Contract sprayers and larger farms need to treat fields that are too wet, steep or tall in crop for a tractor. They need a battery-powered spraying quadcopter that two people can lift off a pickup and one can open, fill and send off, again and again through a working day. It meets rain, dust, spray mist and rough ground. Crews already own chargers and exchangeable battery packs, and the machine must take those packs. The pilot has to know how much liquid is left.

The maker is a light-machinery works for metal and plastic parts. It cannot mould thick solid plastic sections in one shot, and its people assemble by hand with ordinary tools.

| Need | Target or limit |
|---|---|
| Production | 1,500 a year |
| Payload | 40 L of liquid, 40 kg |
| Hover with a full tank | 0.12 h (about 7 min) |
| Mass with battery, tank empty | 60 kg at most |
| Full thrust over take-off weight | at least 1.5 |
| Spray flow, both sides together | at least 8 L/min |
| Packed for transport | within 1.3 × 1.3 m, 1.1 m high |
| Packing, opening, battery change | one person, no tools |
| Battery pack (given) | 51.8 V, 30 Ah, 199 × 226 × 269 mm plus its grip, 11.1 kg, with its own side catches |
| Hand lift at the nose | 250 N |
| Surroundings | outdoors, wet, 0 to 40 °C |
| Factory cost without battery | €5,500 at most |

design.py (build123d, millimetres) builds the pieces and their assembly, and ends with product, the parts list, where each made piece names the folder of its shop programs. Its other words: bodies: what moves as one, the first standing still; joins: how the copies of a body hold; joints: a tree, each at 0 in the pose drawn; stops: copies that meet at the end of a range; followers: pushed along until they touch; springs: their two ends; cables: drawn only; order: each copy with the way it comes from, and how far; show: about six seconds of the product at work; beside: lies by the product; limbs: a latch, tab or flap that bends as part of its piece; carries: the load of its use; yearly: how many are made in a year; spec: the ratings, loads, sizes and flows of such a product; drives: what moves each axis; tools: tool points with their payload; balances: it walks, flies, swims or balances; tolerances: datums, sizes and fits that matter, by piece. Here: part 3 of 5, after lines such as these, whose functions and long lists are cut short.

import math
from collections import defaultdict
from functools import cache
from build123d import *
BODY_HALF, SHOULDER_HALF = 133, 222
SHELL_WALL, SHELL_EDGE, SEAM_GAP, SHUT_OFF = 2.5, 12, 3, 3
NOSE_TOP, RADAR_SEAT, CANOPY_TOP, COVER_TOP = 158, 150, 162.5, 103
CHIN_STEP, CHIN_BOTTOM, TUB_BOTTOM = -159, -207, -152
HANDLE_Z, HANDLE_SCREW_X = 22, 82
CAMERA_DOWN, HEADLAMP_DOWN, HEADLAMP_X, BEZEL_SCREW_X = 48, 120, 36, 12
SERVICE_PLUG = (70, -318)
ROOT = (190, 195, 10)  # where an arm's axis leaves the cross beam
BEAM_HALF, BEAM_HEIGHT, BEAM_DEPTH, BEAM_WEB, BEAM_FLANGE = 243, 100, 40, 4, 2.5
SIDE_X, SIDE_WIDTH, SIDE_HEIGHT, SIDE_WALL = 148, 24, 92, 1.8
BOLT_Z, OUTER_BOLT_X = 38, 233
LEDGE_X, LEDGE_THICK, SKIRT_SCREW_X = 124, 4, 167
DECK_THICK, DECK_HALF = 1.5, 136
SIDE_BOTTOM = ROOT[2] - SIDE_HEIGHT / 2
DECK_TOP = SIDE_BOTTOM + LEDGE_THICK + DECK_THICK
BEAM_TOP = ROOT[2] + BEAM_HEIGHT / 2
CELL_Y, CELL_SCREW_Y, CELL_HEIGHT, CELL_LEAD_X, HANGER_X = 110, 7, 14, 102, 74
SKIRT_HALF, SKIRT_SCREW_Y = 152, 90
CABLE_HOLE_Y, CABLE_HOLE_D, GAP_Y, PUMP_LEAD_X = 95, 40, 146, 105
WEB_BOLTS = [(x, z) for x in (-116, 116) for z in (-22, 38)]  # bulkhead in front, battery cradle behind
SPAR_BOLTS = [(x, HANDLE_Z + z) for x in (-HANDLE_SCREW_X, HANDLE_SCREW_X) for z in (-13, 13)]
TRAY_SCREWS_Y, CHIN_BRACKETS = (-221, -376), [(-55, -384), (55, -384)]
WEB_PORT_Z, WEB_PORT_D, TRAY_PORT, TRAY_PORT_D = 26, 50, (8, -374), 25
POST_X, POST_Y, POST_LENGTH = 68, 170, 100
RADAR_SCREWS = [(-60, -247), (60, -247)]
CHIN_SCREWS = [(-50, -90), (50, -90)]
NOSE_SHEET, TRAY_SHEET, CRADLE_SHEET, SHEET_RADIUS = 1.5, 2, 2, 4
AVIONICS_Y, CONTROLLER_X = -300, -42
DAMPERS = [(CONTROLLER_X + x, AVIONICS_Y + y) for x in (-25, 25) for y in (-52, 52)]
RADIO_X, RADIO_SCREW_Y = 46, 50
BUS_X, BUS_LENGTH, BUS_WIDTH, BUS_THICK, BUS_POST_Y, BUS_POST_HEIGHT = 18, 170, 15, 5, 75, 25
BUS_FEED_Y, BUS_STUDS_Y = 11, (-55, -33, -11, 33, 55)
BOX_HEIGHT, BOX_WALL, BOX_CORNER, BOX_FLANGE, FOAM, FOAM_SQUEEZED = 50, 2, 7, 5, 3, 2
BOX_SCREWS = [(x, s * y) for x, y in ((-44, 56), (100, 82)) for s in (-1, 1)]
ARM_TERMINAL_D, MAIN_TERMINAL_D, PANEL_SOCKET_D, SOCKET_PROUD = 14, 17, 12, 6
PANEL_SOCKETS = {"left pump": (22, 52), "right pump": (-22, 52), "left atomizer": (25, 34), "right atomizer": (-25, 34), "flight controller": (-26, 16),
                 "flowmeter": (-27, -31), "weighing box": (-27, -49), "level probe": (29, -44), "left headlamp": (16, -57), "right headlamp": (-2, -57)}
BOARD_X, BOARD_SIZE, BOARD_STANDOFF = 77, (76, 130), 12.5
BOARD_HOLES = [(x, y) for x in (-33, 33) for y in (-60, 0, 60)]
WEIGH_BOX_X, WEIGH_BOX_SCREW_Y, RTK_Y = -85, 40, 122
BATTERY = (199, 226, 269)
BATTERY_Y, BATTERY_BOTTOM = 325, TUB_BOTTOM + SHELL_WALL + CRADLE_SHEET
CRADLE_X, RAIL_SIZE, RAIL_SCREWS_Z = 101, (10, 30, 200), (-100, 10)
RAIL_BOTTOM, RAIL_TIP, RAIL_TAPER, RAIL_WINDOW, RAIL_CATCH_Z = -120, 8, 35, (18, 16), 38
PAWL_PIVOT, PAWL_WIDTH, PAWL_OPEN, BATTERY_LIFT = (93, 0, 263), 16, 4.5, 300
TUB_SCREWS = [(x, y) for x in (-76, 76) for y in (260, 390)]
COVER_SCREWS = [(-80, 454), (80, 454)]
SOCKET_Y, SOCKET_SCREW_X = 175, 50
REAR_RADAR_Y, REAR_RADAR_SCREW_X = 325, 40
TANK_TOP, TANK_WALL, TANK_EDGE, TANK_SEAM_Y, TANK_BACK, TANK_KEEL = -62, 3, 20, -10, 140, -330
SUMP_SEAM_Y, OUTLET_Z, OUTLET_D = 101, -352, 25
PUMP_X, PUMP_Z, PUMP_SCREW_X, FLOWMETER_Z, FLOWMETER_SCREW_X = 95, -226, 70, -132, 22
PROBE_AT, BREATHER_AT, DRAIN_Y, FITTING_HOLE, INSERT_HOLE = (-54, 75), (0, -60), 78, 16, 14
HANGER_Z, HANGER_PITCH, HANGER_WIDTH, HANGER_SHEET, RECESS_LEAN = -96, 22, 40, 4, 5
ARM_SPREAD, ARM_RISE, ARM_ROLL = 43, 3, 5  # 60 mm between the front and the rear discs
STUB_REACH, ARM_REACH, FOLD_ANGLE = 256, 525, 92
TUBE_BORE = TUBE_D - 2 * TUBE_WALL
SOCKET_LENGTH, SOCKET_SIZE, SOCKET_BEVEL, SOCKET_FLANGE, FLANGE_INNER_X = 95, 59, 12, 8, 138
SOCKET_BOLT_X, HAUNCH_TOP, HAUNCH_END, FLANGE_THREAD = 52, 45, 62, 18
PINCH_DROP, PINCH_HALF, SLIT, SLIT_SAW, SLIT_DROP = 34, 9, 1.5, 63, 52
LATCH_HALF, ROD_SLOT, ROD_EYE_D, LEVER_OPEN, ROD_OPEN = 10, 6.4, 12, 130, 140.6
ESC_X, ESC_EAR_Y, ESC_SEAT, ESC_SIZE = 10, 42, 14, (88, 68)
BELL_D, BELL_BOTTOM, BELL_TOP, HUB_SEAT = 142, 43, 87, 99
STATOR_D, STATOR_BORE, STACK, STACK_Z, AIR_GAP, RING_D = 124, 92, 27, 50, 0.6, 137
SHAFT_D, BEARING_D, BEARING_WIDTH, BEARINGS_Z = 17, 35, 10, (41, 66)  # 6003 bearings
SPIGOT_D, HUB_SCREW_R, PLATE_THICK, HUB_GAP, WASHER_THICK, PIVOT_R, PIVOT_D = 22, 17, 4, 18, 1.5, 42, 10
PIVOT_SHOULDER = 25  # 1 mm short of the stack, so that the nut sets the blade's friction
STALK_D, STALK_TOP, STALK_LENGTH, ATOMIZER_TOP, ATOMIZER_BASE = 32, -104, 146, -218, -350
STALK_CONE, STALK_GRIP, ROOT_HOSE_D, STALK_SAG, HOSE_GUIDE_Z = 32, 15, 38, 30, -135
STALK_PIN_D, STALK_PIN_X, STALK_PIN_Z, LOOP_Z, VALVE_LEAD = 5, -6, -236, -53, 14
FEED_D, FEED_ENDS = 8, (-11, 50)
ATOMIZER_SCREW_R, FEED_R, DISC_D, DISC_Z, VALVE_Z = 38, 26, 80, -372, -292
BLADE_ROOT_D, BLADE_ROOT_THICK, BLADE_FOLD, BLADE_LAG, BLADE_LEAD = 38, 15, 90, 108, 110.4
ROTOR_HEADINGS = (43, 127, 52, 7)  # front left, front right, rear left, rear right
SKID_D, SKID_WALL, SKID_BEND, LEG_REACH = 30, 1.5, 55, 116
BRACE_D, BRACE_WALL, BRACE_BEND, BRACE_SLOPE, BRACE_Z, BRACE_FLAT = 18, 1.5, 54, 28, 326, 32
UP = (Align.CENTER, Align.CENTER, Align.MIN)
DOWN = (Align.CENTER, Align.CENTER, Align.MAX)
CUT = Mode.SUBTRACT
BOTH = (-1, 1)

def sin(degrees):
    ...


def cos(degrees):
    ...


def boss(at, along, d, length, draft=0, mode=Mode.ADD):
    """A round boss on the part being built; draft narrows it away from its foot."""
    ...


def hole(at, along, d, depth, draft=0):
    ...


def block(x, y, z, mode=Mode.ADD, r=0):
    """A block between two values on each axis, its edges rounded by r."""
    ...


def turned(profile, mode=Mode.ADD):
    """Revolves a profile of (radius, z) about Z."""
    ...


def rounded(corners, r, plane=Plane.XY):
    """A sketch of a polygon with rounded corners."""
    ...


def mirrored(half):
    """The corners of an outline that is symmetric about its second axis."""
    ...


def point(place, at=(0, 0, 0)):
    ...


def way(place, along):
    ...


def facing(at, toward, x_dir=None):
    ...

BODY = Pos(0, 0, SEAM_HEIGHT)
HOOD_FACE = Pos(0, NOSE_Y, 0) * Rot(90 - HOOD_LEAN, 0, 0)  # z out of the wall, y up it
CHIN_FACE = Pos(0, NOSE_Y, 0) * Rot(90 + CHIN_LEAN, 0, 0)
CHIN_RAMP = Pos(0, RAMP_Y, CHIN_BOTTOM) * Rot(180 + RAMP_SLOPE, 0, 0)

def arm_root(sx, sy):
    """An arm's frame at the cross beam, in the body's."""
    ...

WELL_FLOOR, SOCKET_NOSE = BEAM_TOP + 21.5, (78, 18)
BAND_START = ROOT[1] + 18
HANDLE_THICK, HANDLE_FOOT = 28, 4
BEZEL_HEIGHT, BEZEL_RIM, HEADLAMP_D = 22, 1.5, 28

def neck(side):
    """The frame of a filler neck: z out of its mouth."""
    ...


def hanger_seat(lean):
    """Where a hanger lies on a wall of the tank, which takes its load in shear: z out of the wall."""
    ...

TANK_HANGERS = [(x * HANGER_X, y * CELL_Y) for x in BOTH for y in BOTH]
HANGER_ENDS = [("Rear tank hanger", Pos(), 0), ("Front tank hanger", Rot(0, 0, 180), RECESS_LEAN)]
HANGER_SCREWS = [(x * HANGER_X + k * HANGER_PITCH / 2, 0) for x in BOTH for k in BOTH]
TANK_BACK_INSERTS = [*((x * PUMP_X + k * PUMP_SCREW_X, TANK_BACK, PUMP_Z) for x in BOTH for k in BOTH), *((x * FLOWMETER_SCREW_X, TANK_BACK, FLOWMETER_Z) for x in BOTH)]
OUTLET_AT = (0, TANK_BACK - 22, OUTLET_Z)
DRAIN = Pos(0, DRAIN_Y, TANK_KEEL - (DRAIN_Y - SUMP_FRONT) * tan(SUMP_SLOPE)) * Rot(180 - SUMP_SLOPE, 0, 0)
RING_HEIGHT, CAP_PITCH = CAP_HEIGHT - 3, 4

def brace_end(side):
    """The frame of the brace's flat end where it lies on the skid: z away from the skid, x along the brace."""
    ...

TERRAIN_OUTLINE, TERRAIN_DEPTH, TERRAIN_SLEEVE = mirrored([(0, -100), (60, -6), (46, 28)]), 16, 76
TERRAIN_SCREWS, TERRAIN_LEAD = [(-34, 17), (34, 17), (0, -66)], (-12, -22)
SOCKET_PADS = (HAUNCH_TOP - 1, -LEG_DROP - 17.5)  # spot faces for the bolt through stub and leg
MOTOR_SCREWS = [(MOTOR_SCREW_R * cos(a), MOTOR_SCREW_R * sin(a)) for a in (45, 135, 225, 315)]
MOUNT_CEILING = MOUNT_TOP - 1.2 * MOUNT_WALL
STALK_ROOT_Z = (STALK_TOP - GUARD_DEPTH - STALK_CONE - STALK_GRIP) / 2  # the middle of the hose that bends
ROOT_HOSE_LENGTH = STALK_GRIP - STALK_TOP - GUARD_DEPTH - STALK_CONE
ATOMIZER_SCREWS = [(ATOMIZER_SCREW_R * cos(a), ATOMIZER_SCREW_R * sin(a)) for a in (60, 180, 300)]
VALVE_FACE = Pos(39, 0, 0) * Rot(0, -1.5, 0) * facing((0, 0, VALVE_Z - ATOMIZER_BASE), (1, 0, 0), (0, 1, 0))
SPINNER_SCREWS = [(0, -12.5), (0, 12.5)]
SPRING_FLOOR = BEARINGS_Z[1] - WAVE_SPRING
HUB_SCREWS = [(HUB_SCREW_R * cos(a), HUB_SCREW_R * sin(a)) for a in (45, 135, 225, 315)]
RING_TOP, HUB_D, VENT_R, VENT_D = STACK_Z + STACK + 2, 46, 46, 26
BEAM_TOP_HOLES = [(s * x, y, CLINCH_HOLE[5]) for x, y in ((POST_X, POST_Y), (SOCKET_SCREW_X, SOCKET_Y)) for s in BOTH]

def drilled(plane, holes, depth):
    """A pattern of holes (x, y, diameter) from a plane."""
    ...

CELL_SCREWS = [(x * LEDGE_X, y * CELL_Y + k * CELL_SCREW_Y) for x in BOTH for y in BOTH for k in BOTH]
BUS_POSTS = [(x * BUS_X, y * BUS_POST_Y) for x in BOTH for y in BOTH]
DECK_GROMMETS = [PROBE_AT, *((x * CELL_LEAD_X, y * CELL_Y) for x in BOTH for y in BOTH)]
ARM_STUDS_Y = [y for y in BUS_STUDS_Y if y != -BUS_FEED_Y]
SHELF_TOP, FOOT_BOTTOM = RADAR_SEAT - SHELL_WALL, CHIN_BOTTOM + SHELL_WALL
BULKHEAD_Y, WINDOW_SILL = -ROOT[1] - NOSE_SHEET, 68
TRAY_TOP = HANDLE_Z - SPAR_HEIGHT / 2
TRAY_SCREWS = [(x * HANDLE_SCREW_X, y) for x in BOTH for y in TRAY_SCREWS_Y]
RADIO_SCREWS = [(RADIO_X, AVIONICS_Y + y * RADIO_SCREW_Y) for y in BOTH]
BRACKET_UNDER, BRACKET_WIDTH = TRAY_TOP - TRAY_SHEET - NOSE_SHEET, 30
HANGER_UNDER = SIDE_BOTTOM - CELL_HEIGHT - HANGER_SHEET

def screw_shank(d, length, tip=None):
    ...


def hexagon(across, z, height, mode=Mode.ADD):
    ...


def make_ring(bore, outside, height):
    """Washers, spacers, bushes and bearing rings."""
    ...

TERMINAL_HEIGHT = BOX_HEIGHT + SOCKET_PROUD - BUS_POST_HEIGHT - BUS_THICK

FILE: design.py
def make_terminal(d, stud, length):
    """A single-pole socket that stands on a bus bar; its collar presses the seal against the power box."""
    collar = TERMINAL_HEIGHT - SOCKET_PROUD - BOX_WALL - FOAM_SQUEEZED
    with BuildPart() as part:
        hexagon(d, 0, 6)
        turned([(0, 6), (d / 2 - 1, 6), (d / 2 - 1, collar - 3), (d / 2 + 3, collar - 3), (d / 2 + 3, collar), (d / 2, collar), (d / 2, TERMINAL_HEIGHT), (0, TERMINAL_HEIGHT)])
        screw_shank(stud, length)
    return part.part


def make_panel_socket():
    r = PANEL_SOCKET_D / 2
    with BuildPart() as part:
        turned([(0, SOCKET_PROUD), (r, SOCKET_PROUD), (r, 2), (r + 2, 2), (r + 2, 0), (r, 0), (r, -SOCKET_PROUD), (0, -SOCKET_PROUD)])
        block((r - 1.5, r), (-1, 1), (2, SOCKET_PROUD), CUT)  # keyway
    return part.part


CLAMP_WIDTH = 7


def make_ear_clamp():
    r = ROOT_HOSE_D / 2
    with BuildPart() as clamp:
        Cylinder(r + 0.7, CLAMP_WIDTH)
        block((0, r + 4), (-4, 4), (-CLAMP_WIDTH / 2, CLAMP_WIDTH / 2))
        Cylinder(r, CLAMP_WIDTH, mode=CUT)
    return clamp.part


def make_stalk_root():
    with BuildPart() as coupling:
        add(make_ring(STALK_D - 0.5, ROOT_HOSE_D, ROOT_HOSE_LENGTH))
        with Locations((0, 0, STALK_GRIP / 2), (0, 0, ROOT_HOSE_LENGTH - STALK_GRIP / 2)):
            add(make_ear_clamp())
    return coupling.part


def make_hose_guide():
    reach = point(VALVE_FACE, VALVE_INLET).X
    with BuildPart() as tie:
        block((0, reach), (-2, 2), (0, 5))
        for x, d in ((0, STALK_D), (reach, 11)):
            boss((x, 0, 0), (0, 0, 1), d + 3, 5)
            hole((x, 0, 0), (0, 0, 1), d, 5)
    return tie.part


# ---------------------------------------------------------------- bought units

SLOTS, POLES = 36, 42


def make_stator_stack():
    with BuildPart() as stack:
        with BuildSketch(Plane.XY.offset(STACK_Z)):
            Circle(STATOR_D / 2)
            Circle(STATOR_D / 2 - 1.5, mode=CUT)
            with PolarLocations(STATOR_D / 2, SLOTS, 180 / SLOTS):
                Rectangle(5, 2.5, mode=CUT)
            Circle(STATOR_BORE / 2 + 3.5)
            with PolarLocations(55, SLOTS):
                Rectangle(12, 4)
            Circle(STATOR_BORE / 2, mode=CUT)
        extrude(amount=STACK)
    return stack.part


def make_stator_winding():
    with BuildPart() as coil:
        Box(9.5, 8, STACK + 7)
        Box(9.5, 4, STACK, mode=CUT)
    with BuildPart() as winding:
        turned([(53, STACK_Z - 5), (57, STACK_Z - 5), (57, STACK_Z - 3), (53, STACK_Z - 3)])
        with Locations((0, 0, STACK_Z + STACK / 2)), PolarLocations(55, SLOTS):
            add(coil.part)
    return winding.part


def make_magnet_ring():
    with BuildPart() as ring:
        with BuildSketch(Plane.XY.offset(STACK_Z - 2)):
            Circle(RING_D / 2 - 0.03)
            Circle(STATOR_D / 2 + AIR_GAP, mode=CUT)
            with PolarLocations(STATOR_D / 2 + AIR_GAP, POLES):
                Rectangle(6, 1.5, mode=CUT)
        extrude(amount=RING_TOP - STACK_Z + 2)
    return ring.part


POWER_LANES, SIGNAL_LANE, SMALL_LANE, HOSE_LANE = {1: (8.5, -5), -1: (-8.5, -5)}, (-10, 3), (-7.5, -12.5), (10, 5)  # across and up, in an arm
PHASE_LEADS = [(-4.2, 0, 0), (2.1, -3.7, 7), (2.1, 3.7, 7)]  # along and across in the bush, height at the controller
SIGNAL_PLUG, LAMP_PLUG = (-17, -1), (11, 8)
ESC_PLUGS = [*((*at, 9) for at in POWER_LANES.values()), *((y, z, 7) for _, y, z in PHASE_LEADS), (*SIGNAL_PLUG, 7), (*LAMP_PLUG, 5)]


def make_speed_controller():
    with BuildPart() as unit:
        block(*((-size / 2, size / 2) for size in ESC_SIZE), (-24, 0), r=3)
        block((-7, 7), (-ESC_EAR_Y - 6, ESC_EAR_Y + 6), (-3, 0))
        with Locations((0, 0, -24)), GridLocations(0, 7, 1, 9):
            Box(80, 2, 30, align=DOWN)
        for y, z, d in ESC_PLUGS:
            boss((1 - ESC_SIZE[0] / 2, y, z - ESC_SEAT), (-1, 0, 0), d, 3)
        drilled(Plane.XY, [(0, y * ESC_EAR_Y, 4.5) for y in BOTH], -3)
    return unit.part


SPINNER_D, SPINNER_LENGTH, DISC_SEAT = 36, 42, DISC_Z - ATOMIZER_BASE


def make_atomizer_motor():
    with BuildPart() as motor:
        Cylinder(SPINNER_D / 2, SPINNER_LENGTH, align=UP)
        boss((0, 0, SPINNER_LENGTH), (0, 0, 1), 10, PLUG_HEIGHT)
        Cylinder(4.03, 36, align=UP, mode=CUT)
        drilled(Plane.XY, [(x, y, 3) for x, y in SPINNER_SCREWS], 7)
    return motor.part


def make_atomizer_shaft():
    with BuildPart() as shaft:
        turned([(0, 35.9), (4, 35.9), (4, DISC_SEAT + 8), (3, DISC_SEAT + 8), (3, DISC_SEAT + 1), (2.5, DISC_SEAT + 1), (2.5, DISC_SEAT - 8), (0, DISC_SEAT - 8)])
        block((2.5, 5), (-4, 4), (DISC_SEAT + 1, DISC_SEAT + 8), CUT)
    return shaft.part


VALVE_INLET, VALVE_STEM = (0, 44, 10), 8.5


def make_spray_valve():
    """Its stem passes through the atomizer's wall at z = 0."""
    with BuildPart() as valve:
        block((-10, 10), (-16, 22), (0, 20), r=3)
        boss((0, 0, 19), (0, 0, 1), 26, 15, 6)
        boss((0, 20, VALVE_INLET[2]), (0, 1, 0), 9, VALVE_INLET[1] - 20)
        boss(VALVE_INLET, (0, -1, 0), UNION_D - 2, UNION_LENGTH)
        boss((0, 0, 0), (0, 0, -1), 12, VALVE_STEM)
        hole((0, 0, 0), (0, 0, -1), 6, VALVE_STEM)
    return valve.part


ELBOW_THREAD = [point(VALVE_FACE, (0, 0, z)) for z in (-2.5, -VALVE_STEM - 1)]


def make_feed_elbow():
    """The valve screws into it through the housing's wall; the feed pipe plugs in from below as the base closes."""
    mouth, inward = ELBOW_THREAD[0], way(VALVE_FACE, (0, 0, -1))
    with BuildPart() as elbow:
        boss(mouth, inward, 16, 17)
        boss((FEED_R, 0, FEED_ENDS[1] - 16), (0, 0, 1), 13, 21)
        hole(mouth, inward, 12, (ELBOW_THREAD[1] - mouth).length)
        hole(mouth, inward, 7, 13)
        hole((FEED_R, 0, FEED_ENDS[1] + 0.5), (0, 0, -1), FEED_D + 0.1, 17)
        hole((FEED_R, 0, FEED_ENDS[1] - 16), (0, 0, 1), FEED_D + 2, 1.5, 40)
        hole((FEED_R, 0, FEED_ENDS[1]), (0, 0, 1), 6, 7)
    return elbow.part


def make_radio_antenna():
    with BuildPart() as antenna:
        turned([(0, -20), (3, -20), (3, -30), (18.3, -30), (18.05, -42), (4, -42), (4, -185), (0, -185)])
    return antenna.part


RADAR_SIZE, RADAR_Y = (180, 104, 82), -314


def make_front_radar():
    width, depth, height = RADAR_SIZE
    with BuildPart() as radar:
        block((-width / 2, width / 2), (RADAR_Y - depth / 2, RADAR_Y + depth / 2), (height - 18, height), r=5)
        block((1.5 - width / 2, width / 2 - 1.5), (RADAR_Y - depth / 2 + 1.5, RADAR_Y + depth / 2 - 1.5), (0, height - 8), r=5)
        block((-74, 74), (RADAR_Y, RADAR_SCREWS[0][1] + 11), (0, 4))
        block((-70, 70), (RADAR_Y - depth / 2, RADAR_Y - depth / 2 + 2.5), (14, 54), CUT)
        drilled(Plane.XY, [(x, y, 5.5) for x, y in RADAR_SCREWS], 4)
    return radar.part


def make_rear_radar():
    with BuildPart() as radar:
        block((-66, 66), (-42, 42), (-36, 0), r=8)
        drilled(Plane.XY, [(x * REAR_RADAR_SCREW_X, 0, 4) for x in BOTH], -10)
    return radar.part


def make_terrain_radar():
    with BuildPart() as radar:
        block((-21, 21), (-52, -14), (2.5 - TERRAIN_DEPTH, 10), r=2)
        boss((*TERRAIN_LEAD, 10), (0, 0, 1), 10, PLUG_HEIGHT)
    return radar.part


def make_headlamp():
    with BuildPart() as lamp:
        turned([(0, 0), (HEADLAMP_D / 2 + 1.5, 0), (HEADLAMP_D / 2 + 1.5, BEZEL_HEIGHT - 2.5), (HEADLAMP_D / 2 - 0.2, BEZEL_HEIGHT - 2.5), (HEADLAMP_D / 2 - 0.2, BEZEL_HEIGHT + 2), (0, BEZEL_HEIGHT + 2)])
        fillet(lamp.edges().filter_by(GeomType.CIRCLE).sort_by(Axis.Z)[-1], 2.5)
    return lamp.part


def make_camera():
    with BuildPart() as camera:
        block((-13, 13), (-13, 13), (-SHELL_WALL - 20, -SHELL_WALL), r=2)
        boss((0, 0, -SHELL_WALL), (0, 0, 1), 15.8, SHELL_WALL + 6)
        fillet(camera.edges().group_by(Axis.Z)[-1], 2.5)
    return camera.part


def make_service_socket():
    with BuildPart() as part:
        turned([(0, 10), (8, 10), (9, 9), (9, 0), (6, 0), (6, -14), (0, -14)])
    return part.part


def sealed_box(size, screws, plugs):
    """An electronics case on z = 0, tapped M4 from below, with round plugs on top."""
    with BuildPart() as case:
        block((-size[0] / 2, size[0] / 2), (-size[1] / 2, size[1] / 2), (0, size[2]), r=3)
        with Locations(*((x, y, size[2]) for x, y in plugs)):
            Cylinder(5, PLUG_HEIGHT, align=UP)
        drilled(Plane.XY, [(x, y, 4) for x, y in screws], 11)
    return case.part


PLUG_HEIGHT, CASE_HEIGHT, DAMPER_HEIGHT = 8, 24, 15
CONTROLLER_PLUGS = [(x, y) for y in (45, 25, -25, -45) for x in (-21, -7, 7, 21)]
RADIO_PLUGS = [(-14, 38), (14, 38), (-14, 0)]
WEIGH_PLUGS = [(x, y) for x in (-16, 16) for y in (-28, 28)] + [(16, 0)]


def make_flight_controller():
    return sealed_box((66, 120, CASE_HEIGHT), [(x - CONTROLLER_X, y - AVIONICS_Y) for x, y in DAMPERS], CONTROLLER_PLUGS)


def make_radio_unit():
    return sealed_box((56, 116, CASE_HEIGHT), [(0, y * RADIO_SCREW_Y) for y in BOTH], RADIO_PLUGS)


def make_weighing_box():
    return sealed_box((62, 96, CASE_HEIGHT), [(0, y * WEIGH_BOX_SCREW_Y) for y in BOTH], WEIGH_PLUGS)


def make_damper():
    with BuildPart() as damper:
        turned([(2, 0), (7.5, 0), (7.5, DAMPER_HEIGHT), (2, DAMPER_HEIGHT), (2, DAMPER_HEIGHT + 8), (0, DAMPER_HEIGHT + 8), (0, 8), (2, 8)])
    return damper.part


def make_rtk_antenna():
    with BuildPart() as antenna:
        turned([(2.5, 0), (9, 0), (9, 4), (5, 8), (5, 105), (16, 110), (14, 158), (10, 162), (0, 162), (0, 12), (2.5, 12)])
    return antenna.part

def make_load_cell():
    """A bending beam: its fixed end lies under the ledge at the origin."""
    reach = HANGER_X - LEDGE_X
    with BuildPart() as cell:
        block((reach - 10, 10), (-13, 13), (-CELL_HEIGHT, 0))
        with BuildSketch(Plane.XZ):
            with Locations((reach / 2, -CELL_HEIGHT / 2)):
                SlotOverall(18, 6)
        extrude(amount=13, both=True, mode=CUT)
        drilled(Plane.XY, [(reach, 0, 7.5), *((0, y * CELL_SCREW_Y, 5) for y in BOTH)], -CELL_HEIGHT)
    return cell.part


def make_level_probe():
    with BuildPart() as probe:
        turned([(0, 8), (13, 8), (13, 0), (7.9, 0), (7.9, -8), (4, -8), (4, -278), (7, -278), (7, -300), (0, -300)])
    return probe.part


def make_tank_breather():  # the tank's only vent, amid its roof
    with BuildPart() as breather:
        turned([(0, 8), (13, 8), (13, 0), (7.9, 0), (7.9, -3), (5, -3), (5, 5), (0, 5)])
    return breather.part


def make_tank_drain():
    with BuildPart() as drain:
        turned([(0, 4), (13, 4), (13, 0), (7.9, 0), (7.9, -3), (0, -3)])
        hexagon(19, 4, 9)
        hole((0, 0, -3), (0, 0, 1), 11, 13)
    return drain.part


UNION_D, UNION_LENGTH = 18, 9  # the nuts that hold the hoses
OUTLET_TAIL = (17, 18, 58)


def make_outlet_strainer():
    """Spin-welded into the sump at z = 0; y is up. Two elbows lead to the pumps."""
    x, y, z = OUTLET_TAIL
    with BuildPart() as outlet:
        turned([(0, -40), (OUTLET_D / 2 - 0.1, -40), (OUTLET_D / 2 - 0.1, 0), (20, 0), (20, 6), (27, 10), (27, 34), (0, 34)])
        for side in BOTH:
            boss((side * x, -4, 30), (0, 0, 1), 17, z - 22)
            boss((side * x, -16, z), (0, 1, 0), 20, 24)
            boss((side * x, 8, z), (0, 1, 0), 11, y - 8)
            boss((side * x, y, z), (0, -1, 0), UNION_D, UNION_LENGTH)
            hole((side * x, -4, 14), (0, 0, 1), 9, z - 9)
            hole((side * x, y, z), (0, -1, 0), 8, y + 4)
        turned([(0, -40), (10, -40), (10, 12), (23, 12), (23, 30), (0, 30)], CUT)
    return outlet.part


PUMP_AXIS, PUMP_PORT, PUMP_PLUG = 32, (-42, 44), (63, 0, 46)


def make_pump():
    """Its foot lies on z = 0, its head toward -x."""
    with BuildPart() as pump:
        boss((-60, 0, PUMP_AXIS), (1, 0, 0), 58, 38)
        boss((-22, 0, PUMP_AXIS), (1, 0, 0), 50, 80)
        block((-PUMP_SCREW_X - 9, PUMP_SCREW_X + 9), (-12, 12), (0, 4))
        block((-50, 50), (-10, 10), (0, 14))
        boss((PUMP_PORT[0], -PUMP_PORT[1], PUMP_AXIS), (0, 1, 0), 11, 2 * PUMP_PORT[1])
        for end in BOTH:
            boss((PUMP_PORT[0], end * PUMP_PORT[1], PUMP_AXIS), (0, -end, 0), UNION_D, UNION_LENGTH)
        boss(PUMP_PLUG, (-1, 0, 0), 10, PLUG_HEIGHT)
        hole((-30, 0, PUMP_AXIS), (1, 0, 0), 8.1, 88)
        drilled(Plane.XY, [(x * PUMP_SCREW_X, 0, 7.5) for x in BOTH], 4)
    return pump.part


def make_pump_rotor():
    with BuildPart() as rotor:
        boss((-29.9, 0, PUMP_AXIS), (1, 0, 0), 8, 87)
    return rotor.part


METER_PORT = (PUMP_X + PUMP_PORT[0], 26, PUMP_AXIS)


def make_flowmeter():
    x, y, z = METER_PORT
    with BuildPart() as meter:
        block((-x, x), (-14, 14), (0, 4))
        block((-12, 12), (-14, 14), (0, 12))
        for side in BOTH:
            boss((side * x, 0, 0), (0, 0, 1), 36, 44)
            boss((side * x, -y, z), (0, 1, 0), 12, 2 * y)
            for end in BOTH:
                boss((side * x, end * y, z), (0, -end, 0), UNION_D, UNION_LENGTH - 2)
        drilled(Plane.XY, [(s * FLOWMETER_SCREW_X, 0, 7.5) for s in BOTH], 4)
    return meter.part


SOCKET_HEIGHT, SOCKET_BODY = 28, 18
CONTACT, CONTACTS = (30, 3, 20), [(x * 21, y * 4.5) for x in BOTH for y in BOTH]  # two blades a pole


def make_battery_socket():
    with BuildPart() as part:
        with Locations(*level(CONTACTS, SOCKET_HEIGHT)):
            Box(*CONTACT, align=UP)
        Box(*SOCKET_NOSE, SOCKET_HEIGHT, align=UP)
        chamfer(part.edges().group_by(Axis.Z)[-1], 1)
        block((-42, 42), (-14, 14), (0, SOCKET_BODY))
        block((-SOCKET_SCREW_X - 7, SOCKET_SCREW_X + 7), (-10, 10), (0, 5))
        drilled(Plane.XY, [(s * SOCKET_SCREW_X, 0, 6) for s in BOTH], 5)
    return part.part


def make_battery():
    width, length, height = BATTERY
    plug_y, plug_z = SOCKET_Y - BATTERY_Y, BEAM_TOP + SOCKET_HEIGHT - BATTERY_BOTTOM
    floor, groove, pocket = CRADLE_X - RAIL_SIZE[0] - 0.4, RAIL_SIZE[1] / 2 + 0.4, PAWL_WIDTH / 2 + 0.2
    with BuildPart() as pack:
        block((2 - width / 2, width / 2 - 2), (2 - length / 2, length / 2 - 2), (6, height - 2), r=6)
        for x in BOTH:
            for y in BOTH:
                for z in ((0, 34), (height - 34, height)):  # corner bumpers
                    block((x * width / 2, x * (width / 2 - 30)), (y * length / 2, y * (length / 2 - 30)), z, r=4)
            block((x * floor, x * width), (-groove, groove), (0, height - 36), CUT)
            loft([rounded([(x * u, v) for v, u in mirrored([(groove + flare, floor - flare / 2), (groove + flare, width)])], 0, Plane.XY.offset(z)) for z, flare in ((5, 12), (26, 0))], mode=CUT)
            block((x * (PAWL_PIVOT[0] - 15), x * width), (-pocket, pocket), (PAWL_PIVOT[2] - 93, height), CUT)
            boss((x * PAWL_PIVOT[0], -pocket - 1, PAWL_PIVOT[2]), (0, 1, 0), 4, 2 * pocket + 2)
        block((-52, 52), (plug_y - 18, 0), (plug_z + 0.5, height - 3), r=3)
        for x, y in CONTACTS:  # the slots have more play than the rails; only sprung contact strips touch the blades
            with Locations((x, plug_y + y, plug_z)):
                Box(CONTACT[0] + 2, CONTACT[1] + 2, CONTACT[2] + 2, align=UP, mode=CUT)
            for side in BOTH:
                block((x - 13, x + 13), (plug_y + y + side * CONTACT[1] / 2, plug_y + y + side * CONTACT[1]), (plug_z + 4, plug_z + 14))
        handle = mirrored([(52, height + 18), (62, height - 3), (78, height - 3), (62, height + 28)])
        extrude(rounded(handle, 3, Plane.YZ), amount=13, both=True)
        boss((48, -60, height - 2), (0, 0, 1), 18, 2)  # button
    return pack.part


def make_battery_pawl():
    """Rocks about the origin against a spring in the pack: the hand on the handle lifts its tab, and its barb leaves the rail's window."""
    barb = RAIL_CATCH_Z - BATTERY_BOTTOM - PAWL_PIVOT[2] - 0.5
    outline = [(-77, 22), (-77, 18), (-58, 18), (-40, 4), (-8, 4), (-8, barb - 12), (-3, barb - 12), (2, barb - 2), (2, barb), (-3, barb), (-3, -12), (4, -4), (4, 6), (0, 10), (-39, 10), (-57, 22)]
    with BuildPart() as pawl:
        extrude(rounded(outline, 0, Plane.XZ), amount=PAWL_WIDTH / 2, both=True)
        hole((0, -PAWL_WIDTH / 2, 0), (0, 1, 0), 4.1, PAWL_WIDTH)
    return pawl.part


# ---------------------------------------------------------------- where each copy goes, in the order of assembly

PLACES, BODIES = defaultdict(list), defaultdict(list, frame=[])
ORDER, JOINS, JOINTS, STOPS, DRIVES, LIMBS, FOLLOWERS, SPRINGS = ([] for _ in range(8))
X, Y, Z = Vector(1, 0, 0), Vector(0, 1, 0), Vector(0, 0, 1)


class Bench:
    """Records the steps that build one group, in one frame and on one body."""

    def __init__(self, frame, body="frame", steps=None):
        self.frame, self.body, self.steps = frame, body, [] if steps is None else steps

    def at(self, place=Pos(), body=None):
        return Bench(self.frame * place, body or self.body, self.steps)

    def copy(self, piece, place=Pos(), body=None):
        PLACES[piece].append(self.frame * place)
        BODIES[body or self.body].append(f"{piece}-{len(PLACES[piece])}")
        return BODIES[body or self.body][-1]

    def step(self, copies, come, travel):
        self.steps.append({"put": copies, "from": way(self.frame, come), "travel": travel} if self.steps else {"put": copies})

    def put(self, piece, place=Pos(), come=Z, travel=40, join=None):
        name = self.copy(piece, place)
        self.step([name], come, travel)
        if join:
            JOINS.append([name, *join])
        return name

    def fasten(self, piece, seats, come, travel=35, join=None):
        """Screws or nuts whose z axis points along come."""
        names = [self.copy(piece, facing(at, come)) for at in seats]
        self.step(names, come, travel)
        JOINS.extend([name, *join] for name in names if join)
        return names

    def take(self, name, group, come, travel):
        self.steps.append({"group": name, "steps": group.steps})
        self.step(["@" + name], come, travel)


def level(points, z):
    return [(x, y, z) for x, y in points]


def hinge(name, on, frame, at, axis, **more):
    JOINTS.append({"name": name, "type": "hinge", "on": on, "moves": name, "at": point(frame, at), "axis": way(frame, axis), **more})


CORNERS = [("front left", 1, -1), ("front right", -1, -1), ("rear left", 1, 1), ("rear right", -1, 1)]
TURN = {1: Pos(), -1: Rot(0, 0, 180)}
PATCH = ", nylon patch lock"  # DIN 267-28: liquid thread lock would crack the shells
M3X8 = "Cap screw M3x8" + PATCH
M4X8, M4X10, M5X8, M5X10, M5X12 = (f"Button screw {size}{PATCH}" for size in ("M4x8", "M4x10", "M5x8", "M5x10", "M5x12"))
M5X16, M6X12, M6X16 = (f"Cap screw {size}, thread lock" for size in ("M5x16", "M6x12", "M6x16"))
TAPPER, LONG_TAPPER = "Tapping screw 3.5x13", "Tapping screw 3.5x16"


def fold_frame(sx, sy):
    return BODY * arm_root(sx, sy) * Pos(STUB_REACH, 0, 0)


def build_frame(line):
    rear = line.put("Cross beam")
    line.fasten("Clinch nut M6", [(x, ROOT[1] - BEAM_WEB, z) for x, z in WEB_BOLTS], -Y, 50, (rear, "press"))
    line.fasten("Clinch nut M5", [(x, y, BEAM_TOP - BEAM_FLANGE) for x, y, _ in BEAM_TOP_HOLES], -Z, 10, (rear, "press"))
    arm_ports = [(x * ROOT[0], ROOT[1] - BEAM_WEB, ROOT[2]) for x in BOTH]
    line.fasten("Web bush", arm_ports, -Y, 50, (rear, "glue"))
    line.fasten("Blind grommet", [(0, ROOT[1], WEB_PORT_Z)], Y, 20, (rear, "snap"))
    for side in (1, -1):
        line.put("Edge clip", Pos(side * PUMP_LEAD_X, GAP_Y, BEAM_TOP - BEAM_HEIGHT), -Y, 15, (rear, "clamp"))
        box = line.put("Side beam", TURN[side], -Y, 60)
        line.fasten("Beam bush", [(side * (SIDE_X - SIDE_WIDTH / 2), y * CABLE_HOLE_Y, ROOT[2]) for y in BOTH], -side * X, 30, (box, "glue"))
    beam = Bench(BODY * TURN[-1])
    front = beam.put("Cross beam")
    beam.fasten("Clinch nut M6", [(x, ROOT[1] - BEAM_WEB, z) for x, z in WEB_BOLTS], -Y, 50, (front, "press"))
    beam.fasten("Web bush", [*arm_ports, (0, ROOT[1] - BEAM_WEB, WEB_PORT_Z)], -Y, 50, (front, "glue"))
    beam.put("Apron", TURN[-1], -Z, 20, (front, "glue"))  # on foam tape
    line.take("front beam", beam, -Y, 60)
    for side in (1, -1):
        flank = line.at(TURN[side])
        skirt = flank.put("Side skirt", Pos(), -Z)
        flank.fasten(M4X8, [(SKIRT_SCREW_X, y * SKIRT_SCREW_Y, SIDE_BOTTOM - 2) for y in BOTH], -Z)
        flank.put("Side band", Pos(SHOULDER_HALF, 0, 0), Z, 20, (skirt, "glue"))


def build_landing_gear(line):
    roots, skids = {}, {}
    for sx in (1, -1):
        gear = Bench(Pos())
        skids[sx] = gear.put("Skid", TURN[sx])
        for sy in BOTH:
            corner = gear.at(BODY * arm_root(sx, sy))
            held = corner.put("Socket left" if sx == sy else "Socket right", Pos(), -X, 50)
            stub = corner.put("Stub tube", Pos(STUB_REACH, 0, 0), X, 70, (held, "glue"))
            corner.put("Bolt sleeve", Pos(SOCKET_BOLT_X, 0, 0.5 - TUBE_BORE / 2), X, 215)
            roots[sx, sy] = *corner.fasten("Cap screw M6x120", [(SOCKET_BOLT_X, 0, SOCKET_PADS[0])], Z, 125), stub
            corner.fasten("Lock nut M6", [(SOCKET_BOLT_X, 0, SOCKET_PADS[1])], -Z)
        line.take(f"landing gear {sx}", gear, sx * X, 130)
        for sy in BOTH:
            line.fasten("Cap screw M8x30, thread lock", [(sx * SIDE_X, sy * (ROOT[1] + SOCKET_FLANGE), ROOT[2] + z * BOLT_Z) for z in BOTH], sy * Y)
            line.fasten("Cap screw M8x20, thread lock", [(sx * OUTER_BOLT_X, sy * (ROOT[1] - BEAM_WEB), ROOT[2] + z * BOLT_Z) for z in BOTH], -sy * Y)
    return roots, skids


def build_brace(line):
    cross = Bench(Pos())
    brace, radar = cross.put("Brace"), cross.at(Pos(0, 0, BRACE_Z))
    pod = Bench(radar.frame)
    bottom = pod.put("Terrain radar bottom", Rot(0, 180, 0), join=(brace, "clamp"))
    pod.put("Terrain radar", join=(bottom, "glue"))
    radar.put("Terrain radar top", join=(brace, "clamp"))
    radar.take("terrain radar", pod, -Z, 40)
    radar.fasten(TAPPER, level(TERRAIN_SCREWS, -3), -Z)
    line.take("brace", cross, -Y, 200)
    for side in BOTH:
        end = Bench(brace_end(side), steps=line.steps)
        end.fasten("Button screw M6x45", [(0, 0, BRACE_WALL)], Z, 50)
        end.fasten("Lock nut M6", [(0, 0, -BRACE_WALL - SKID_D)], -Z)


def board_feed(pole):
    """Where the board's supply leaves a bus bar, on the deck."""
    return Pos(pole * BUS_X, -pole * BUS_FEED_Y, BUS_POST_HEIGHT + BUS_THICK) * Rot(0, 0, -35 * (pole < 0))


def build_deck(line):
    deck = Bench(BODY * Pos(0, 0, DECK_TOP))
    plate = deck.put("Power deck")
    deck.fasten("Deck grommet", level(DECK_GROMMETS, 0), Z, 10, (plate, "snap"))
    deck.fasten("Clinch nut M4", level(BOX_SCREWS, -DECK_THICK), -Z, 10, (plate, "press"))
    deck.put("Edge trim", facing((0, DECK_HALF, -DECK_THICK / 2), Y, X), Y, 10, (plate, "glue"))
    board = deck.at(Pos(BOARD_X, 0, 0))
    posts = [board.copy("Board standoff", Pos(x, y, 0)) for x, y in BOARD_HOLES]
    board.step(posts, -Z, 20)
    JOINS.extend([post, plate, "press"] for post in posts)
    board.put("Power board", Pos(0, 0, BOARD_STANDOFF))
    board.fasten(M3X8, level(BOARD_HOLES, BOARD_STANDOFF + 1.6), Z)
    deck.fasten("Bus insulator", level(BUS_POSTS, 0), Z)
    deck.fasten("RTK antenna", [(0, y * RTK_Y, 0) for y in BOTH], Z)
    deck.fasten(M5X10, level(BUS_POSTS + [(0, y * RTK_Y) for y in BOTH], -DECK_THICK), -Z)
    for side in (1, -1):
        bar = deck.at(TURN[side] * Pos(BUS_X, 0, BUS_POST_HEIGHT + BUS_THICK))
        feed = Bench(bar.frame)
        feed.put("Bus bar", Pos(0, 0, -BUS_THICK))
        feed.put("Main terminal", Pos(0, BUS_FEED_Y, 0))
        feed.fasten("Lock nut M8", [(0, BUS_FEED_Y, -BUS_THICK)], -Z)
        feed.fasten("Arm terminal", [(0, y, 0) for y in ARM_STUDS_Y], Z)
        bar.take(f"bus bar {side}", feed, Z, 40)
        deck.put("Feed fuse" if side > 0 else "Cable lug", board_feed(side), Z, 40)
        bar.fasten(M5X10, [(0, y * BUS_POST_Y, 0) for y in BOTH] + [(0, -BUS_FEED_Y, 1.5)], Z)
    deck.put("Box gasket", travel=70, join=(plate, "glue"))
    hood = Bench(deck.frame)
    box = hood.put("Power box")
    hood.put("Terminal seal", Pos(0, 0, BOX_HEIGHT - BOX_WALL - FOAM), -Z, 60, (box, "glue"))
    hood.fasten("Panel socket", [(BOARD_X + x, y, BOX_HEIGHT) for x, y in PANEL_SOCKETS.values()], Z, 20, (box, "glue"))
    deck.take("power box", hood, Z, 170)
    deck.fasten(M4X10, level(BOX_SCREWS, FOAM_SQUEEZED + BOX_WALL), Z)
    deck.put("Weighing box", Pos(WEIGH_BOX_X, 0, 0))
    deck.fasten(M4X10, [(WEIGH_BOX_X, y * WEIGH_BOX_SCREW_Y, -DECK_THICK) for y in BOTH], -Z)
    line.take("deck", deck, Z, 120)
    line.step([line.copy("Load cell", TURN[x] * Pos(LEDGE_X, y * CELL_Y, SIDE_BOTTOM)) for x in BOTH for y in BOTH], -Z, 30)
    line.fasten(M5X16, level(CELL_SCREWS, DECK_TOP), Z)


def on_tank_back(x, z):
    """A frame on the inserts' heads: z rearward."""
    return facing((x, TANK_BACK + 1.5, z), Y, X if x > 0 else -X)


OUTLET = facing(OUTLET_AT, Y, -X)


def build_tank(line):
    unit = Bench(BODY)
    tank = unit.put("Tank")
    for piece, turn, lean in HANGER_ENDS:
        wall = unit.at(turn * hanger_seat(lean))
        wall.fasten("Tank insert", level(HANGER_SCREWS, 0), Z, join=(tank, "weld"))
        for side in BOTH:
            strap = Bench(BODY * turn * Pos(side * HANGER_X, 0, 0))
            strap.fasten("Clinch nut M6", [(0, CELL_Y, HANGER_UNDER)], -Z, 10, (strap.put(piece), "press"))
            wall.take(f"{piece.lower()} {side}", strap, Z, 60)
        wall.fasten(M6X16, level(HANGER_SCREWS, 1.5 + HANGER_SHEET), Z)
    unit.put("Tank breather", Pos(*BREATHER_AT, TANK_TOP), Z, 10, (tank, "weld"))
    unit.fasten("Tank insert", TANK_BACK_INSERTS, Y, join=(tank, "weld"))
    unit.put("Outlet strainer", OUTLET, Y, 50, (tank, "weld"))
    unit.at(DRAIN).put("Tank drain", join=(tank, "weld"))
    unit.put("Level probe", Pos(*PROBE_AT, TANK_TOP), Z, 330, (tank, "weld"))
    for name, side in (("left pump", 1), ("right pump", -1)):
        pump = unit.at(on_tank_back(side * PUMP_X, PUMP_Z))
        parts = [pump.copy("Pump"), pump.copy("Pump rotor", body=name)]
        pump.step(parts, Z, 30)
        pump.fasten(M6X16, [(x * PUMP_SCREW_X, 0, 4) for x in BOTH], Z)
        hinge(name, "frame", pump.frame, (0, 0, PUMP_AXIS), X)
        DRIVES.append({"joint": name, "by": parts, "rated": 0.3, "peak": 0.6, "speed": 21000})
    meter = unit.at(on_tank_back(0, FLOWMETER_Z))
    meter.put("Flowmeter")
    meter.fasten(M6X16, [(x * FLOWMETER_SCREW_X, 0, 4) for x in BOTH], Z)
    for name, side in (("left cap", 1), ("right cap", -1)):
        unit.at(neck(side)).put("Filler ring", join=(tank, "weld"))
        unit.at(neck(side), name).put("Tank cap")
        hinge(name, "frame", BODY * neck(side), (0, 0, RING_HEIGHT / 2), Z, type="screw", pitch=CAP_PITCH, range=[0, 1440], comes_out=True)
    line.steps.extend([{"group": "tank", "steps": unit.steps}, {"put": ["@tank"], "path": [-50 * Z, 720 * X]}])  # in from the side, between the legs
    line.fasten("Cap screw M6x25, thread lock", [(x, y, SIDE_BOTTOM) for x, y in TANK_HANGERS], Z)


def build_nose(line):
    wall = Bench(BODY)
    bulkhead = wall.put("Bulkhead")
    wall.fasten("Clinch nut M5", level(RADAR_SCREWS, SHELF_TOP - NOSE_SHEET), -Z, 10, (bulkhead, "press"))
    wall.at(CHIN_RAMP).fasten("Clinch nut M4", level(CHIN_SCREWS, -SHELL_WALL - NOSE_SHEET), -Z, 10, (bulkhead, "press"))
    wall.put("Edge trim", Pos(0, BULKHEAD_Y + NOSE_SHEET / 2, WINDOW_SILL), Z, 10, (bulkhead, "glue"))
    line.take("bulkhead", wall, -Y, 250)
    line.fasten(M6X12, [(x, BULKHEAD_Y, z) for x, z in WEB_BOLTS], -Y)
    shelf = Bench(BODY)
    tray = shelf.put("Avionics tray")
    shelf.fasten("Tray grommet", [(*TRAY_PORT, TRAY_TOP)], Z, 10, (tray, "snap"))
    shelf.step([shelf.copy("Nose spar", Pos(x * HANDLE_SCREW_X, 0, 0)) for x in BOTH], Z, 20)
    shelf.fasten(M4X10, level(TRAY_SCREWS, TRAY_TOP - TRAY_SHEET), -Z)
    pilot = Bench(BODY)
    pilot.put("Flight controller", Pos(CONTROLLER_X, AVIONICS_Y, TRAY_TOP + DAMPER_HEIGHT))
    pilot.step([pilot.copy("Damper", Pos(x, y, TRAY_TOP)) for x, y in DAMPERS], -Z, 15)
    shelf.take("flight controller", pilot, Z, 60)
    shelf.put("Radio unit", Pos(RADIO_X, AVIONICS_Y, TRAY_TOP))
    shelf.fasten(M4X8, level(DAMPERS + RADIO_SCREWS, TRAY_TOP - TRAY_SHEET), -Z)
    line.take("avionics", shelf, -Y, 150)
    line.steps.append({"put": [line.copy(M5X16, facing((x, BEAM_WEB - ROOT[1], z), Y)) for x, z in SPAR_BOLTS], "path": [54 * Y, 80 * Z]})


def build_tail(line):
    for piece, side in (("Cradle left", 1), ("Cradle right", -1)):
        half = Bench(BODY)
        sheet = half.put(piece)
        half.fasten("Clinch nut M4", [(x, y, BATTERY_BOTTOM) for x, y in TUB_SCREWS if x * side > 0], Z, 10, (sheet, "press"))
        half.fasten("Clinch nut M4", [(x, y, COVER_TOP - SHELL_WALL - CRADLE_SHEET) for x, y in COVER_SCREWS if x * side > 0], -Z, 10, (sheet, "press"))
        half.put("Battery rail", Pos(side * CRADLE_X, BATTERY_Y, 0) * TURN[side], -side * X)
        half.fasten(M4X10, [(side * (CRADLE_X + CRADLE_SHEET), BATTERY_Y, z) for z in RAIL_SCREWS_Z], side * X)
        line.take(piece.lower(), half, Y, 60)
    line.fasten(M6X12, [(x, ROOT[1] + CRADLE_SHEET, z) for x, z in WEB_BOLTS], Y)
    line.put("Battery socket", Pos(0, SOCKET_Y, BEAM_TOP))
    line.fasten(M5X12, [(x * SOCKET_SCREW_X, SOCKET_Y, BEAM_TOP + 5) for x in BOTH], Z)
    line.fasten("Canopy post", [(x * POST_X, POST_Y, BEAM_TOP) for x in BOTH], Z)


def fit_lower_shells(line):
    nose = Bench(BODY)
    chin, face = nose.put("Chin"), nose.at(CHIN_FACE)
    face.put("Camera", Pos(0, -CAMERA_DOWN, 0), -Z, 20, (chin, "glue"))
    face.put("Camera bezel", Pos(0, -CAMERA_DOWN, 0), Z, 20, (chin, "glue"))
    face.fasten("Headlamp", [(x * HEADLAMP_X, -HEADLAMP_DOWN, 0) for x in BOTH], Z)
    face.put("Headlamp bezel", Pos(0, -HEADLAMP_DOWN, 0))
    face.fasten(TAPPER, [(x * BEZEL_SCREW_X, -HEADLAMP_DOWN, -SHELL_WALL) for x in BOTH], -Z)
    nose.fasten("Service socket", [(*SERVICE_PLUG, CHIN_BOTTOM)], -Z)
    nose.fasten("Thin nut M12", [(*SERVICE_PLUG, FOOT_BOTTOM)], Z)
    for x, y in CHIN_BRACKETS:
        angle = Bench(BODY)
        angle.fasten("Clinch nut M4", [(x, y, BRACKET_UNDER)], -Z, 10, (angle.put("Chin bracket", Pos(x, 0, 0), join=(chin, "glue")), "press"))
        nose.take(f"chin bracket {x}", angle, Z, 40)
    nose.put("Nose band", Pos(0, -BAND_START, 0), Z, 20, (chin, "glue"))
    line.take("chin", nose, -Z, 210)
    tail = Bench(BODY)
    tub = tail.put("Tail tub")
    tail.put("Rear radar", Pos(0, REAR_RADAR_Y, TUB_BOTTOM), -Z)
    tail.fasten(M4X10, [(x * REAR_RADAR_SCREW_X, REAR_RADAR_Y, TUB_BOTTOM + SHELL_WALL) for x in BOTH], Z)
    tail.put("Tail band", Pos(0, BAND_START, 0) * TURN[-1], Z, 20, (tub, "glue"))
    line.take("tail tub", tail, -Z, 170)
    line.fasten(M4X8, level(TUB_SCREWS, TUB_BOTTOM), -Z)
    line.at(CHIN_RAMP).fasten(M4X8, level(CHIN_SCREWS, 0), Z)
    line.fasten(M4X8, level(CHIN_BRACKETS, TRAY_TOP), Z)


def close_shells(line):
    line.put("Canopy", travel=170)
    line.put("Rear cover", travel=110)
    line.fasten(M4X8, level(COVER_SCREWS, COVER_TOP), Z)
    line.fasten(M5X10, [(x * POST_X, POST_Y, CANOPY_TOP) for x in BOTH], Z)
    line.put("Front radar", Pos(0, 0, RADAR_SEAT))
    line.fasten(M5X12, level(RADAR_SCREWS, RADAR_SEAT + 4), Z)
    hood = line.at(HOOD_FACE * Pos(0, HANDLE_Z, 0))
    hood.put("Handle")
    hood.fasten("Button screw M5x16" + PATCH, [(x * HANDLE_SCREW_X, 0, HANDLE_FOOT) for x in BOTH], Z, 90)


def fit_battery(line):
    bay, pawls = line.at(Pos(0, BATTERY_Y, BATTERY_BOTTOM), "battery"), {"left battery pawl": 1, "right battery pawl": -1}
    parts = [bay.copy("Battery")]
    hinge("battery", "frame", bay.frame, (0, 0, BATTERY[2] / 2), Z, type="slide", range=[0, BATTERY_LIFT], comes_out=True, after=dict.fromkeys(pawls, PAWL_OPEN), holds_by="hand")
    STOPS.append({"joint": "battery", "at": 0, "between": [parts[0], "Cradle left-1"]})
    for name, side in pawls.items():
        parts.append(bay.copy("Battery pawl", TURN[side] * Pos(*PAWL_PIVOT), name))
        hinge(name, "battery", bay.frame * TURN[side], PAWL_PIVOT, Y, range=[0, PAWL_OPEN], holds_by="hand")
    bay.step(parts, Z, BATTERY_LIFT)  # the rails press the sprung pawls back by their ramps


def lay_out_holders(line):
    floor = Bench(Pos(), steps=line.steps)
    floor.step([floor.copy("Blade holder", TURN[side] * Pos(x * 105, 40, 0)) for side in BOTH for x in BOTH], Z, 30)


def build_motor(head, rotor, heading):
    motor = Bench(head.frame, head.body)
    carrier = motor.put("Stator carrier")
    lower, upper = ([motor.copy("Bearing outer ring", Pos(0, 0, z)), motor.copy("Bearing inner ring", Pos(0, 0, z), rotor)] for z in BEARINGS_Z)
    motor.step(lower, -Z, 20)
    JOINS.append([lower[0], carrier, "press"])
    motor.at(body=rotor).put("Bearing spacer", Pos(0, 0, BEARINGS_Z[0] + BEARING_WIDTH))
    motor.put("Wave spring", Pos(0, 0, SPRING_FLOOR))
    motor.step(upper, Z, 20)
    stator = [motor.copy("Stator stack"), motor.copy("Stator winding")]
    motor.step(stator, Z, 40)
    JOINS.append([stator[0], carrier, "glue"])
    top = Bench(head.frame * Rot(0, 0, heading), rotor)
    bell = top.put("Motor bell")
    magnets = top.put("Magnet ring", Pos(), -Z, 45, (bell, "glue"))
    top.put("Motor shaft", Pos(), Z, 65, (bell, "press"))
    motor.take(rotor + " bell", top, Z, 50)
    motor.at(body=rotor).fasten("Retaining washer", [(0, 0, BEARINGS_Z[0])], -Z)
    motor.at(body=rotor).fasten(M6X12, [(0, 0, BEARINGS_Z[0] - 2)], -Z)
    head.take(rotor + " motor", motor, Z, 30)
    head.fasten(M6X12, level(MOTOR_SCREWS, MOUNT_CEILING), -Z)
    hinge(rotor, head.body, head.frame, (0, 0, STACK_Z + STACK / 2), Z)
    DRIVES.append({"joint": rotor, "by": [stator[0], magnets], "rated": 13, "peak": 26, "speed": 15000})  # the speed controller's cap, 2500 rpm: the blades may flutter from 2700


def build_propeller(head, name, rotor, heading, hand):
    prop = Bench(head.frame * Pos(0, 0, HUB_SEAT) * Rot(0, 0, heading), rotor)
    washers = prop.fasten("Friction washer", [(x * PIVOT_R, 0, PLATE_THICK) for x in (1, -1)], Z, 10, (prop.put("Hub plate"), "glue"))
    prop.put("Hub ring", Pos(0, 0, PLATE_THICK))
    for letter, side, washer in zip("ab", (1, -1), washers):
        pivot, joint = prop.at(TURN[side] * Pos(PIVOT_R, 0, PLATE_THICK)), f"{name} blade {letter}"
        wing = Bench(pivot.frame, joint)
        core, root = (wing.put(f"{piece} {'CCW' if hand > 0 else 'CW'}", Pos(0, 0, HUB_GAP / 2)) for piece in ("Blade core", "Blade"))
        JOINS.append([root, core, "overmould"])
        wing.put("Blade bush", Pos(0, 0, WASHER_THICK), Z, 20, (root, "press"))
        pivot.take(joint, wing, Z, 30)
        hinge(joint, rotor, pivot.frame, (0, 0, HUB_GAP / 2), Z, range=sorted((-hand * BLADE_LAG, hand * BLADE_LEAD)), holds_by=[washer, root])
    cover = Bench(prop.frame * Pos(0, 0, PLATE_THICK + HUB_GAP), rotor)
    cover.fasten("Friction washer", [(x * PIVOT_R, 0, 0) for x in BOTH], -Z, 10, (cover.put("Hub plate"), "glue"))
    prop.take(name + " upper plate", cover, Z, 30)
    prop.fasten("Blade bolt", [(x * PIVOT_R, 0, 2 * PLATE_THICK + HUB_GAP - PIVOT_SHOULDER) for x in BOTH], Z, 45)
    prop.fasten("Lock nut M8", [(x * PIVOT_R, 0, 0) for x in BOTH], -Z)
    head.take(name + " propeller", prop, Z, 30)
    Bench(prop.frame, rotor, head.steps).fasten("Cap screw M5x35, thread lock", level(HUB_SCREWS, 2 * PLATE_THICK + HUB_GAP), Z, 40)


def build_atomizer(under, corner, holder):
    name, stalk = corner + " atomizer", corner + " stalk"
    unit = Bench(under.frame, stalk)
    pipe = unit.put("Stalk tube", Pos(0, 0, STALK_TOP))
    housing = unit.put("Atomizer housing", Pos(0, 0, ATOMIZER_BASE), -Z, 45)
    unit.fasten("Stalk pin", [(STALK_PIN_X, -20, STALK_PIN_Z)], Y, 45, (housing, "press"))
    unit.put("Ear clamp", Pos(0, 0, ATOMIZER_TOP - 5), Z, 130, (housing, "crimp"))
    unit.put("Hose guide", Pos(0, 0, HOSE_GUIDE_Z), Z, 40, (pipe, "tie"))
    low = unit.at(Pos(0, 0, ATOMIZER_BASE))
    low.put("Feed elbow", Pos(), -Z, 75)
    low.at(VALVE_FACE).put("Spray valve")
    foot = Bench(low.frame, stalk)
    foot.put("Feed pipe", Pos(FEED_R, 0, FEED_ENDS[0]), Z, 30, (foot.put("Atomizer base"), "glue"))
    motor = [foot.copy("Atomizer motor"), foot.copy("Atomizer shaft", body=name)]
    foot.step(motor, Z, 80)
    foot.fasten(M3X8, level(SPINNER_SCREWS, -3), -Z)
    low.take(name + " base", foot, -Z, 60)
    low.fasten(TAPPER, level(ATOMIZER_SCREWS, -3), -Z)
    low.at(body=name).put("Spray disc", Pos(0, 0, DISC_SEAT), -Z)
    low.at(body=name).fasten("Lock nut M5", [(0, 0, DISC_SEAT)], -Z)
    root = under.put("Stalk root", Pos(0, 0, STALK_TOP - STALK_GRIP), -Z, 30, (holder, "crimp"))
    under.take(stalk, unit, -Z, 50)
    JOINS.append([root, pipe, "crimp"])
    hinge(stalk, under.body, under.frame, (0, 0, STALK_ROOT_Z), -Y, range=[-STALK_SAG, STALK_SAG], flexes=root)  # it gives to every side
    hinge(name, stalk, low.frame, (0, 0, 10), Z)
    DRIVES.append({"joint": name, "by": motor, "rated": 0.16, "peak": 0.3, "speed": 60000})  # 5 L/min off the rim takes 0.14 N m


def rotor_heading(k):
    """How far a propeller stands turned from its arm."""
    _, sx, sy = CORNERS[k]
    return round(ROTOR_HEADINGS[k] - math.degrees(math.atan2(sy * sin(ARM_SPREAD), sx * cos(ARM_SPREAD)))) % 180


def pinch(bench, screws_x):
    bench.fasten("Cap screw M5x20, thread lock", [(x, PINCH_HALF, -PINCH_DROP) for x in screws_x], Y)


def stowed(k):
    """The joint values that free an arm for folding."""
    name = CORNERS[k][0]
    return {f"{name} rotor": 90 - rotor_heading(k), f"{name} blade a": BLADE_FOLD, f"{name} blade b": -BLADE_FOLD, f"{name} latch lever": LEVER_OPEN, f"{name} draw rod": ROD_OPEN}
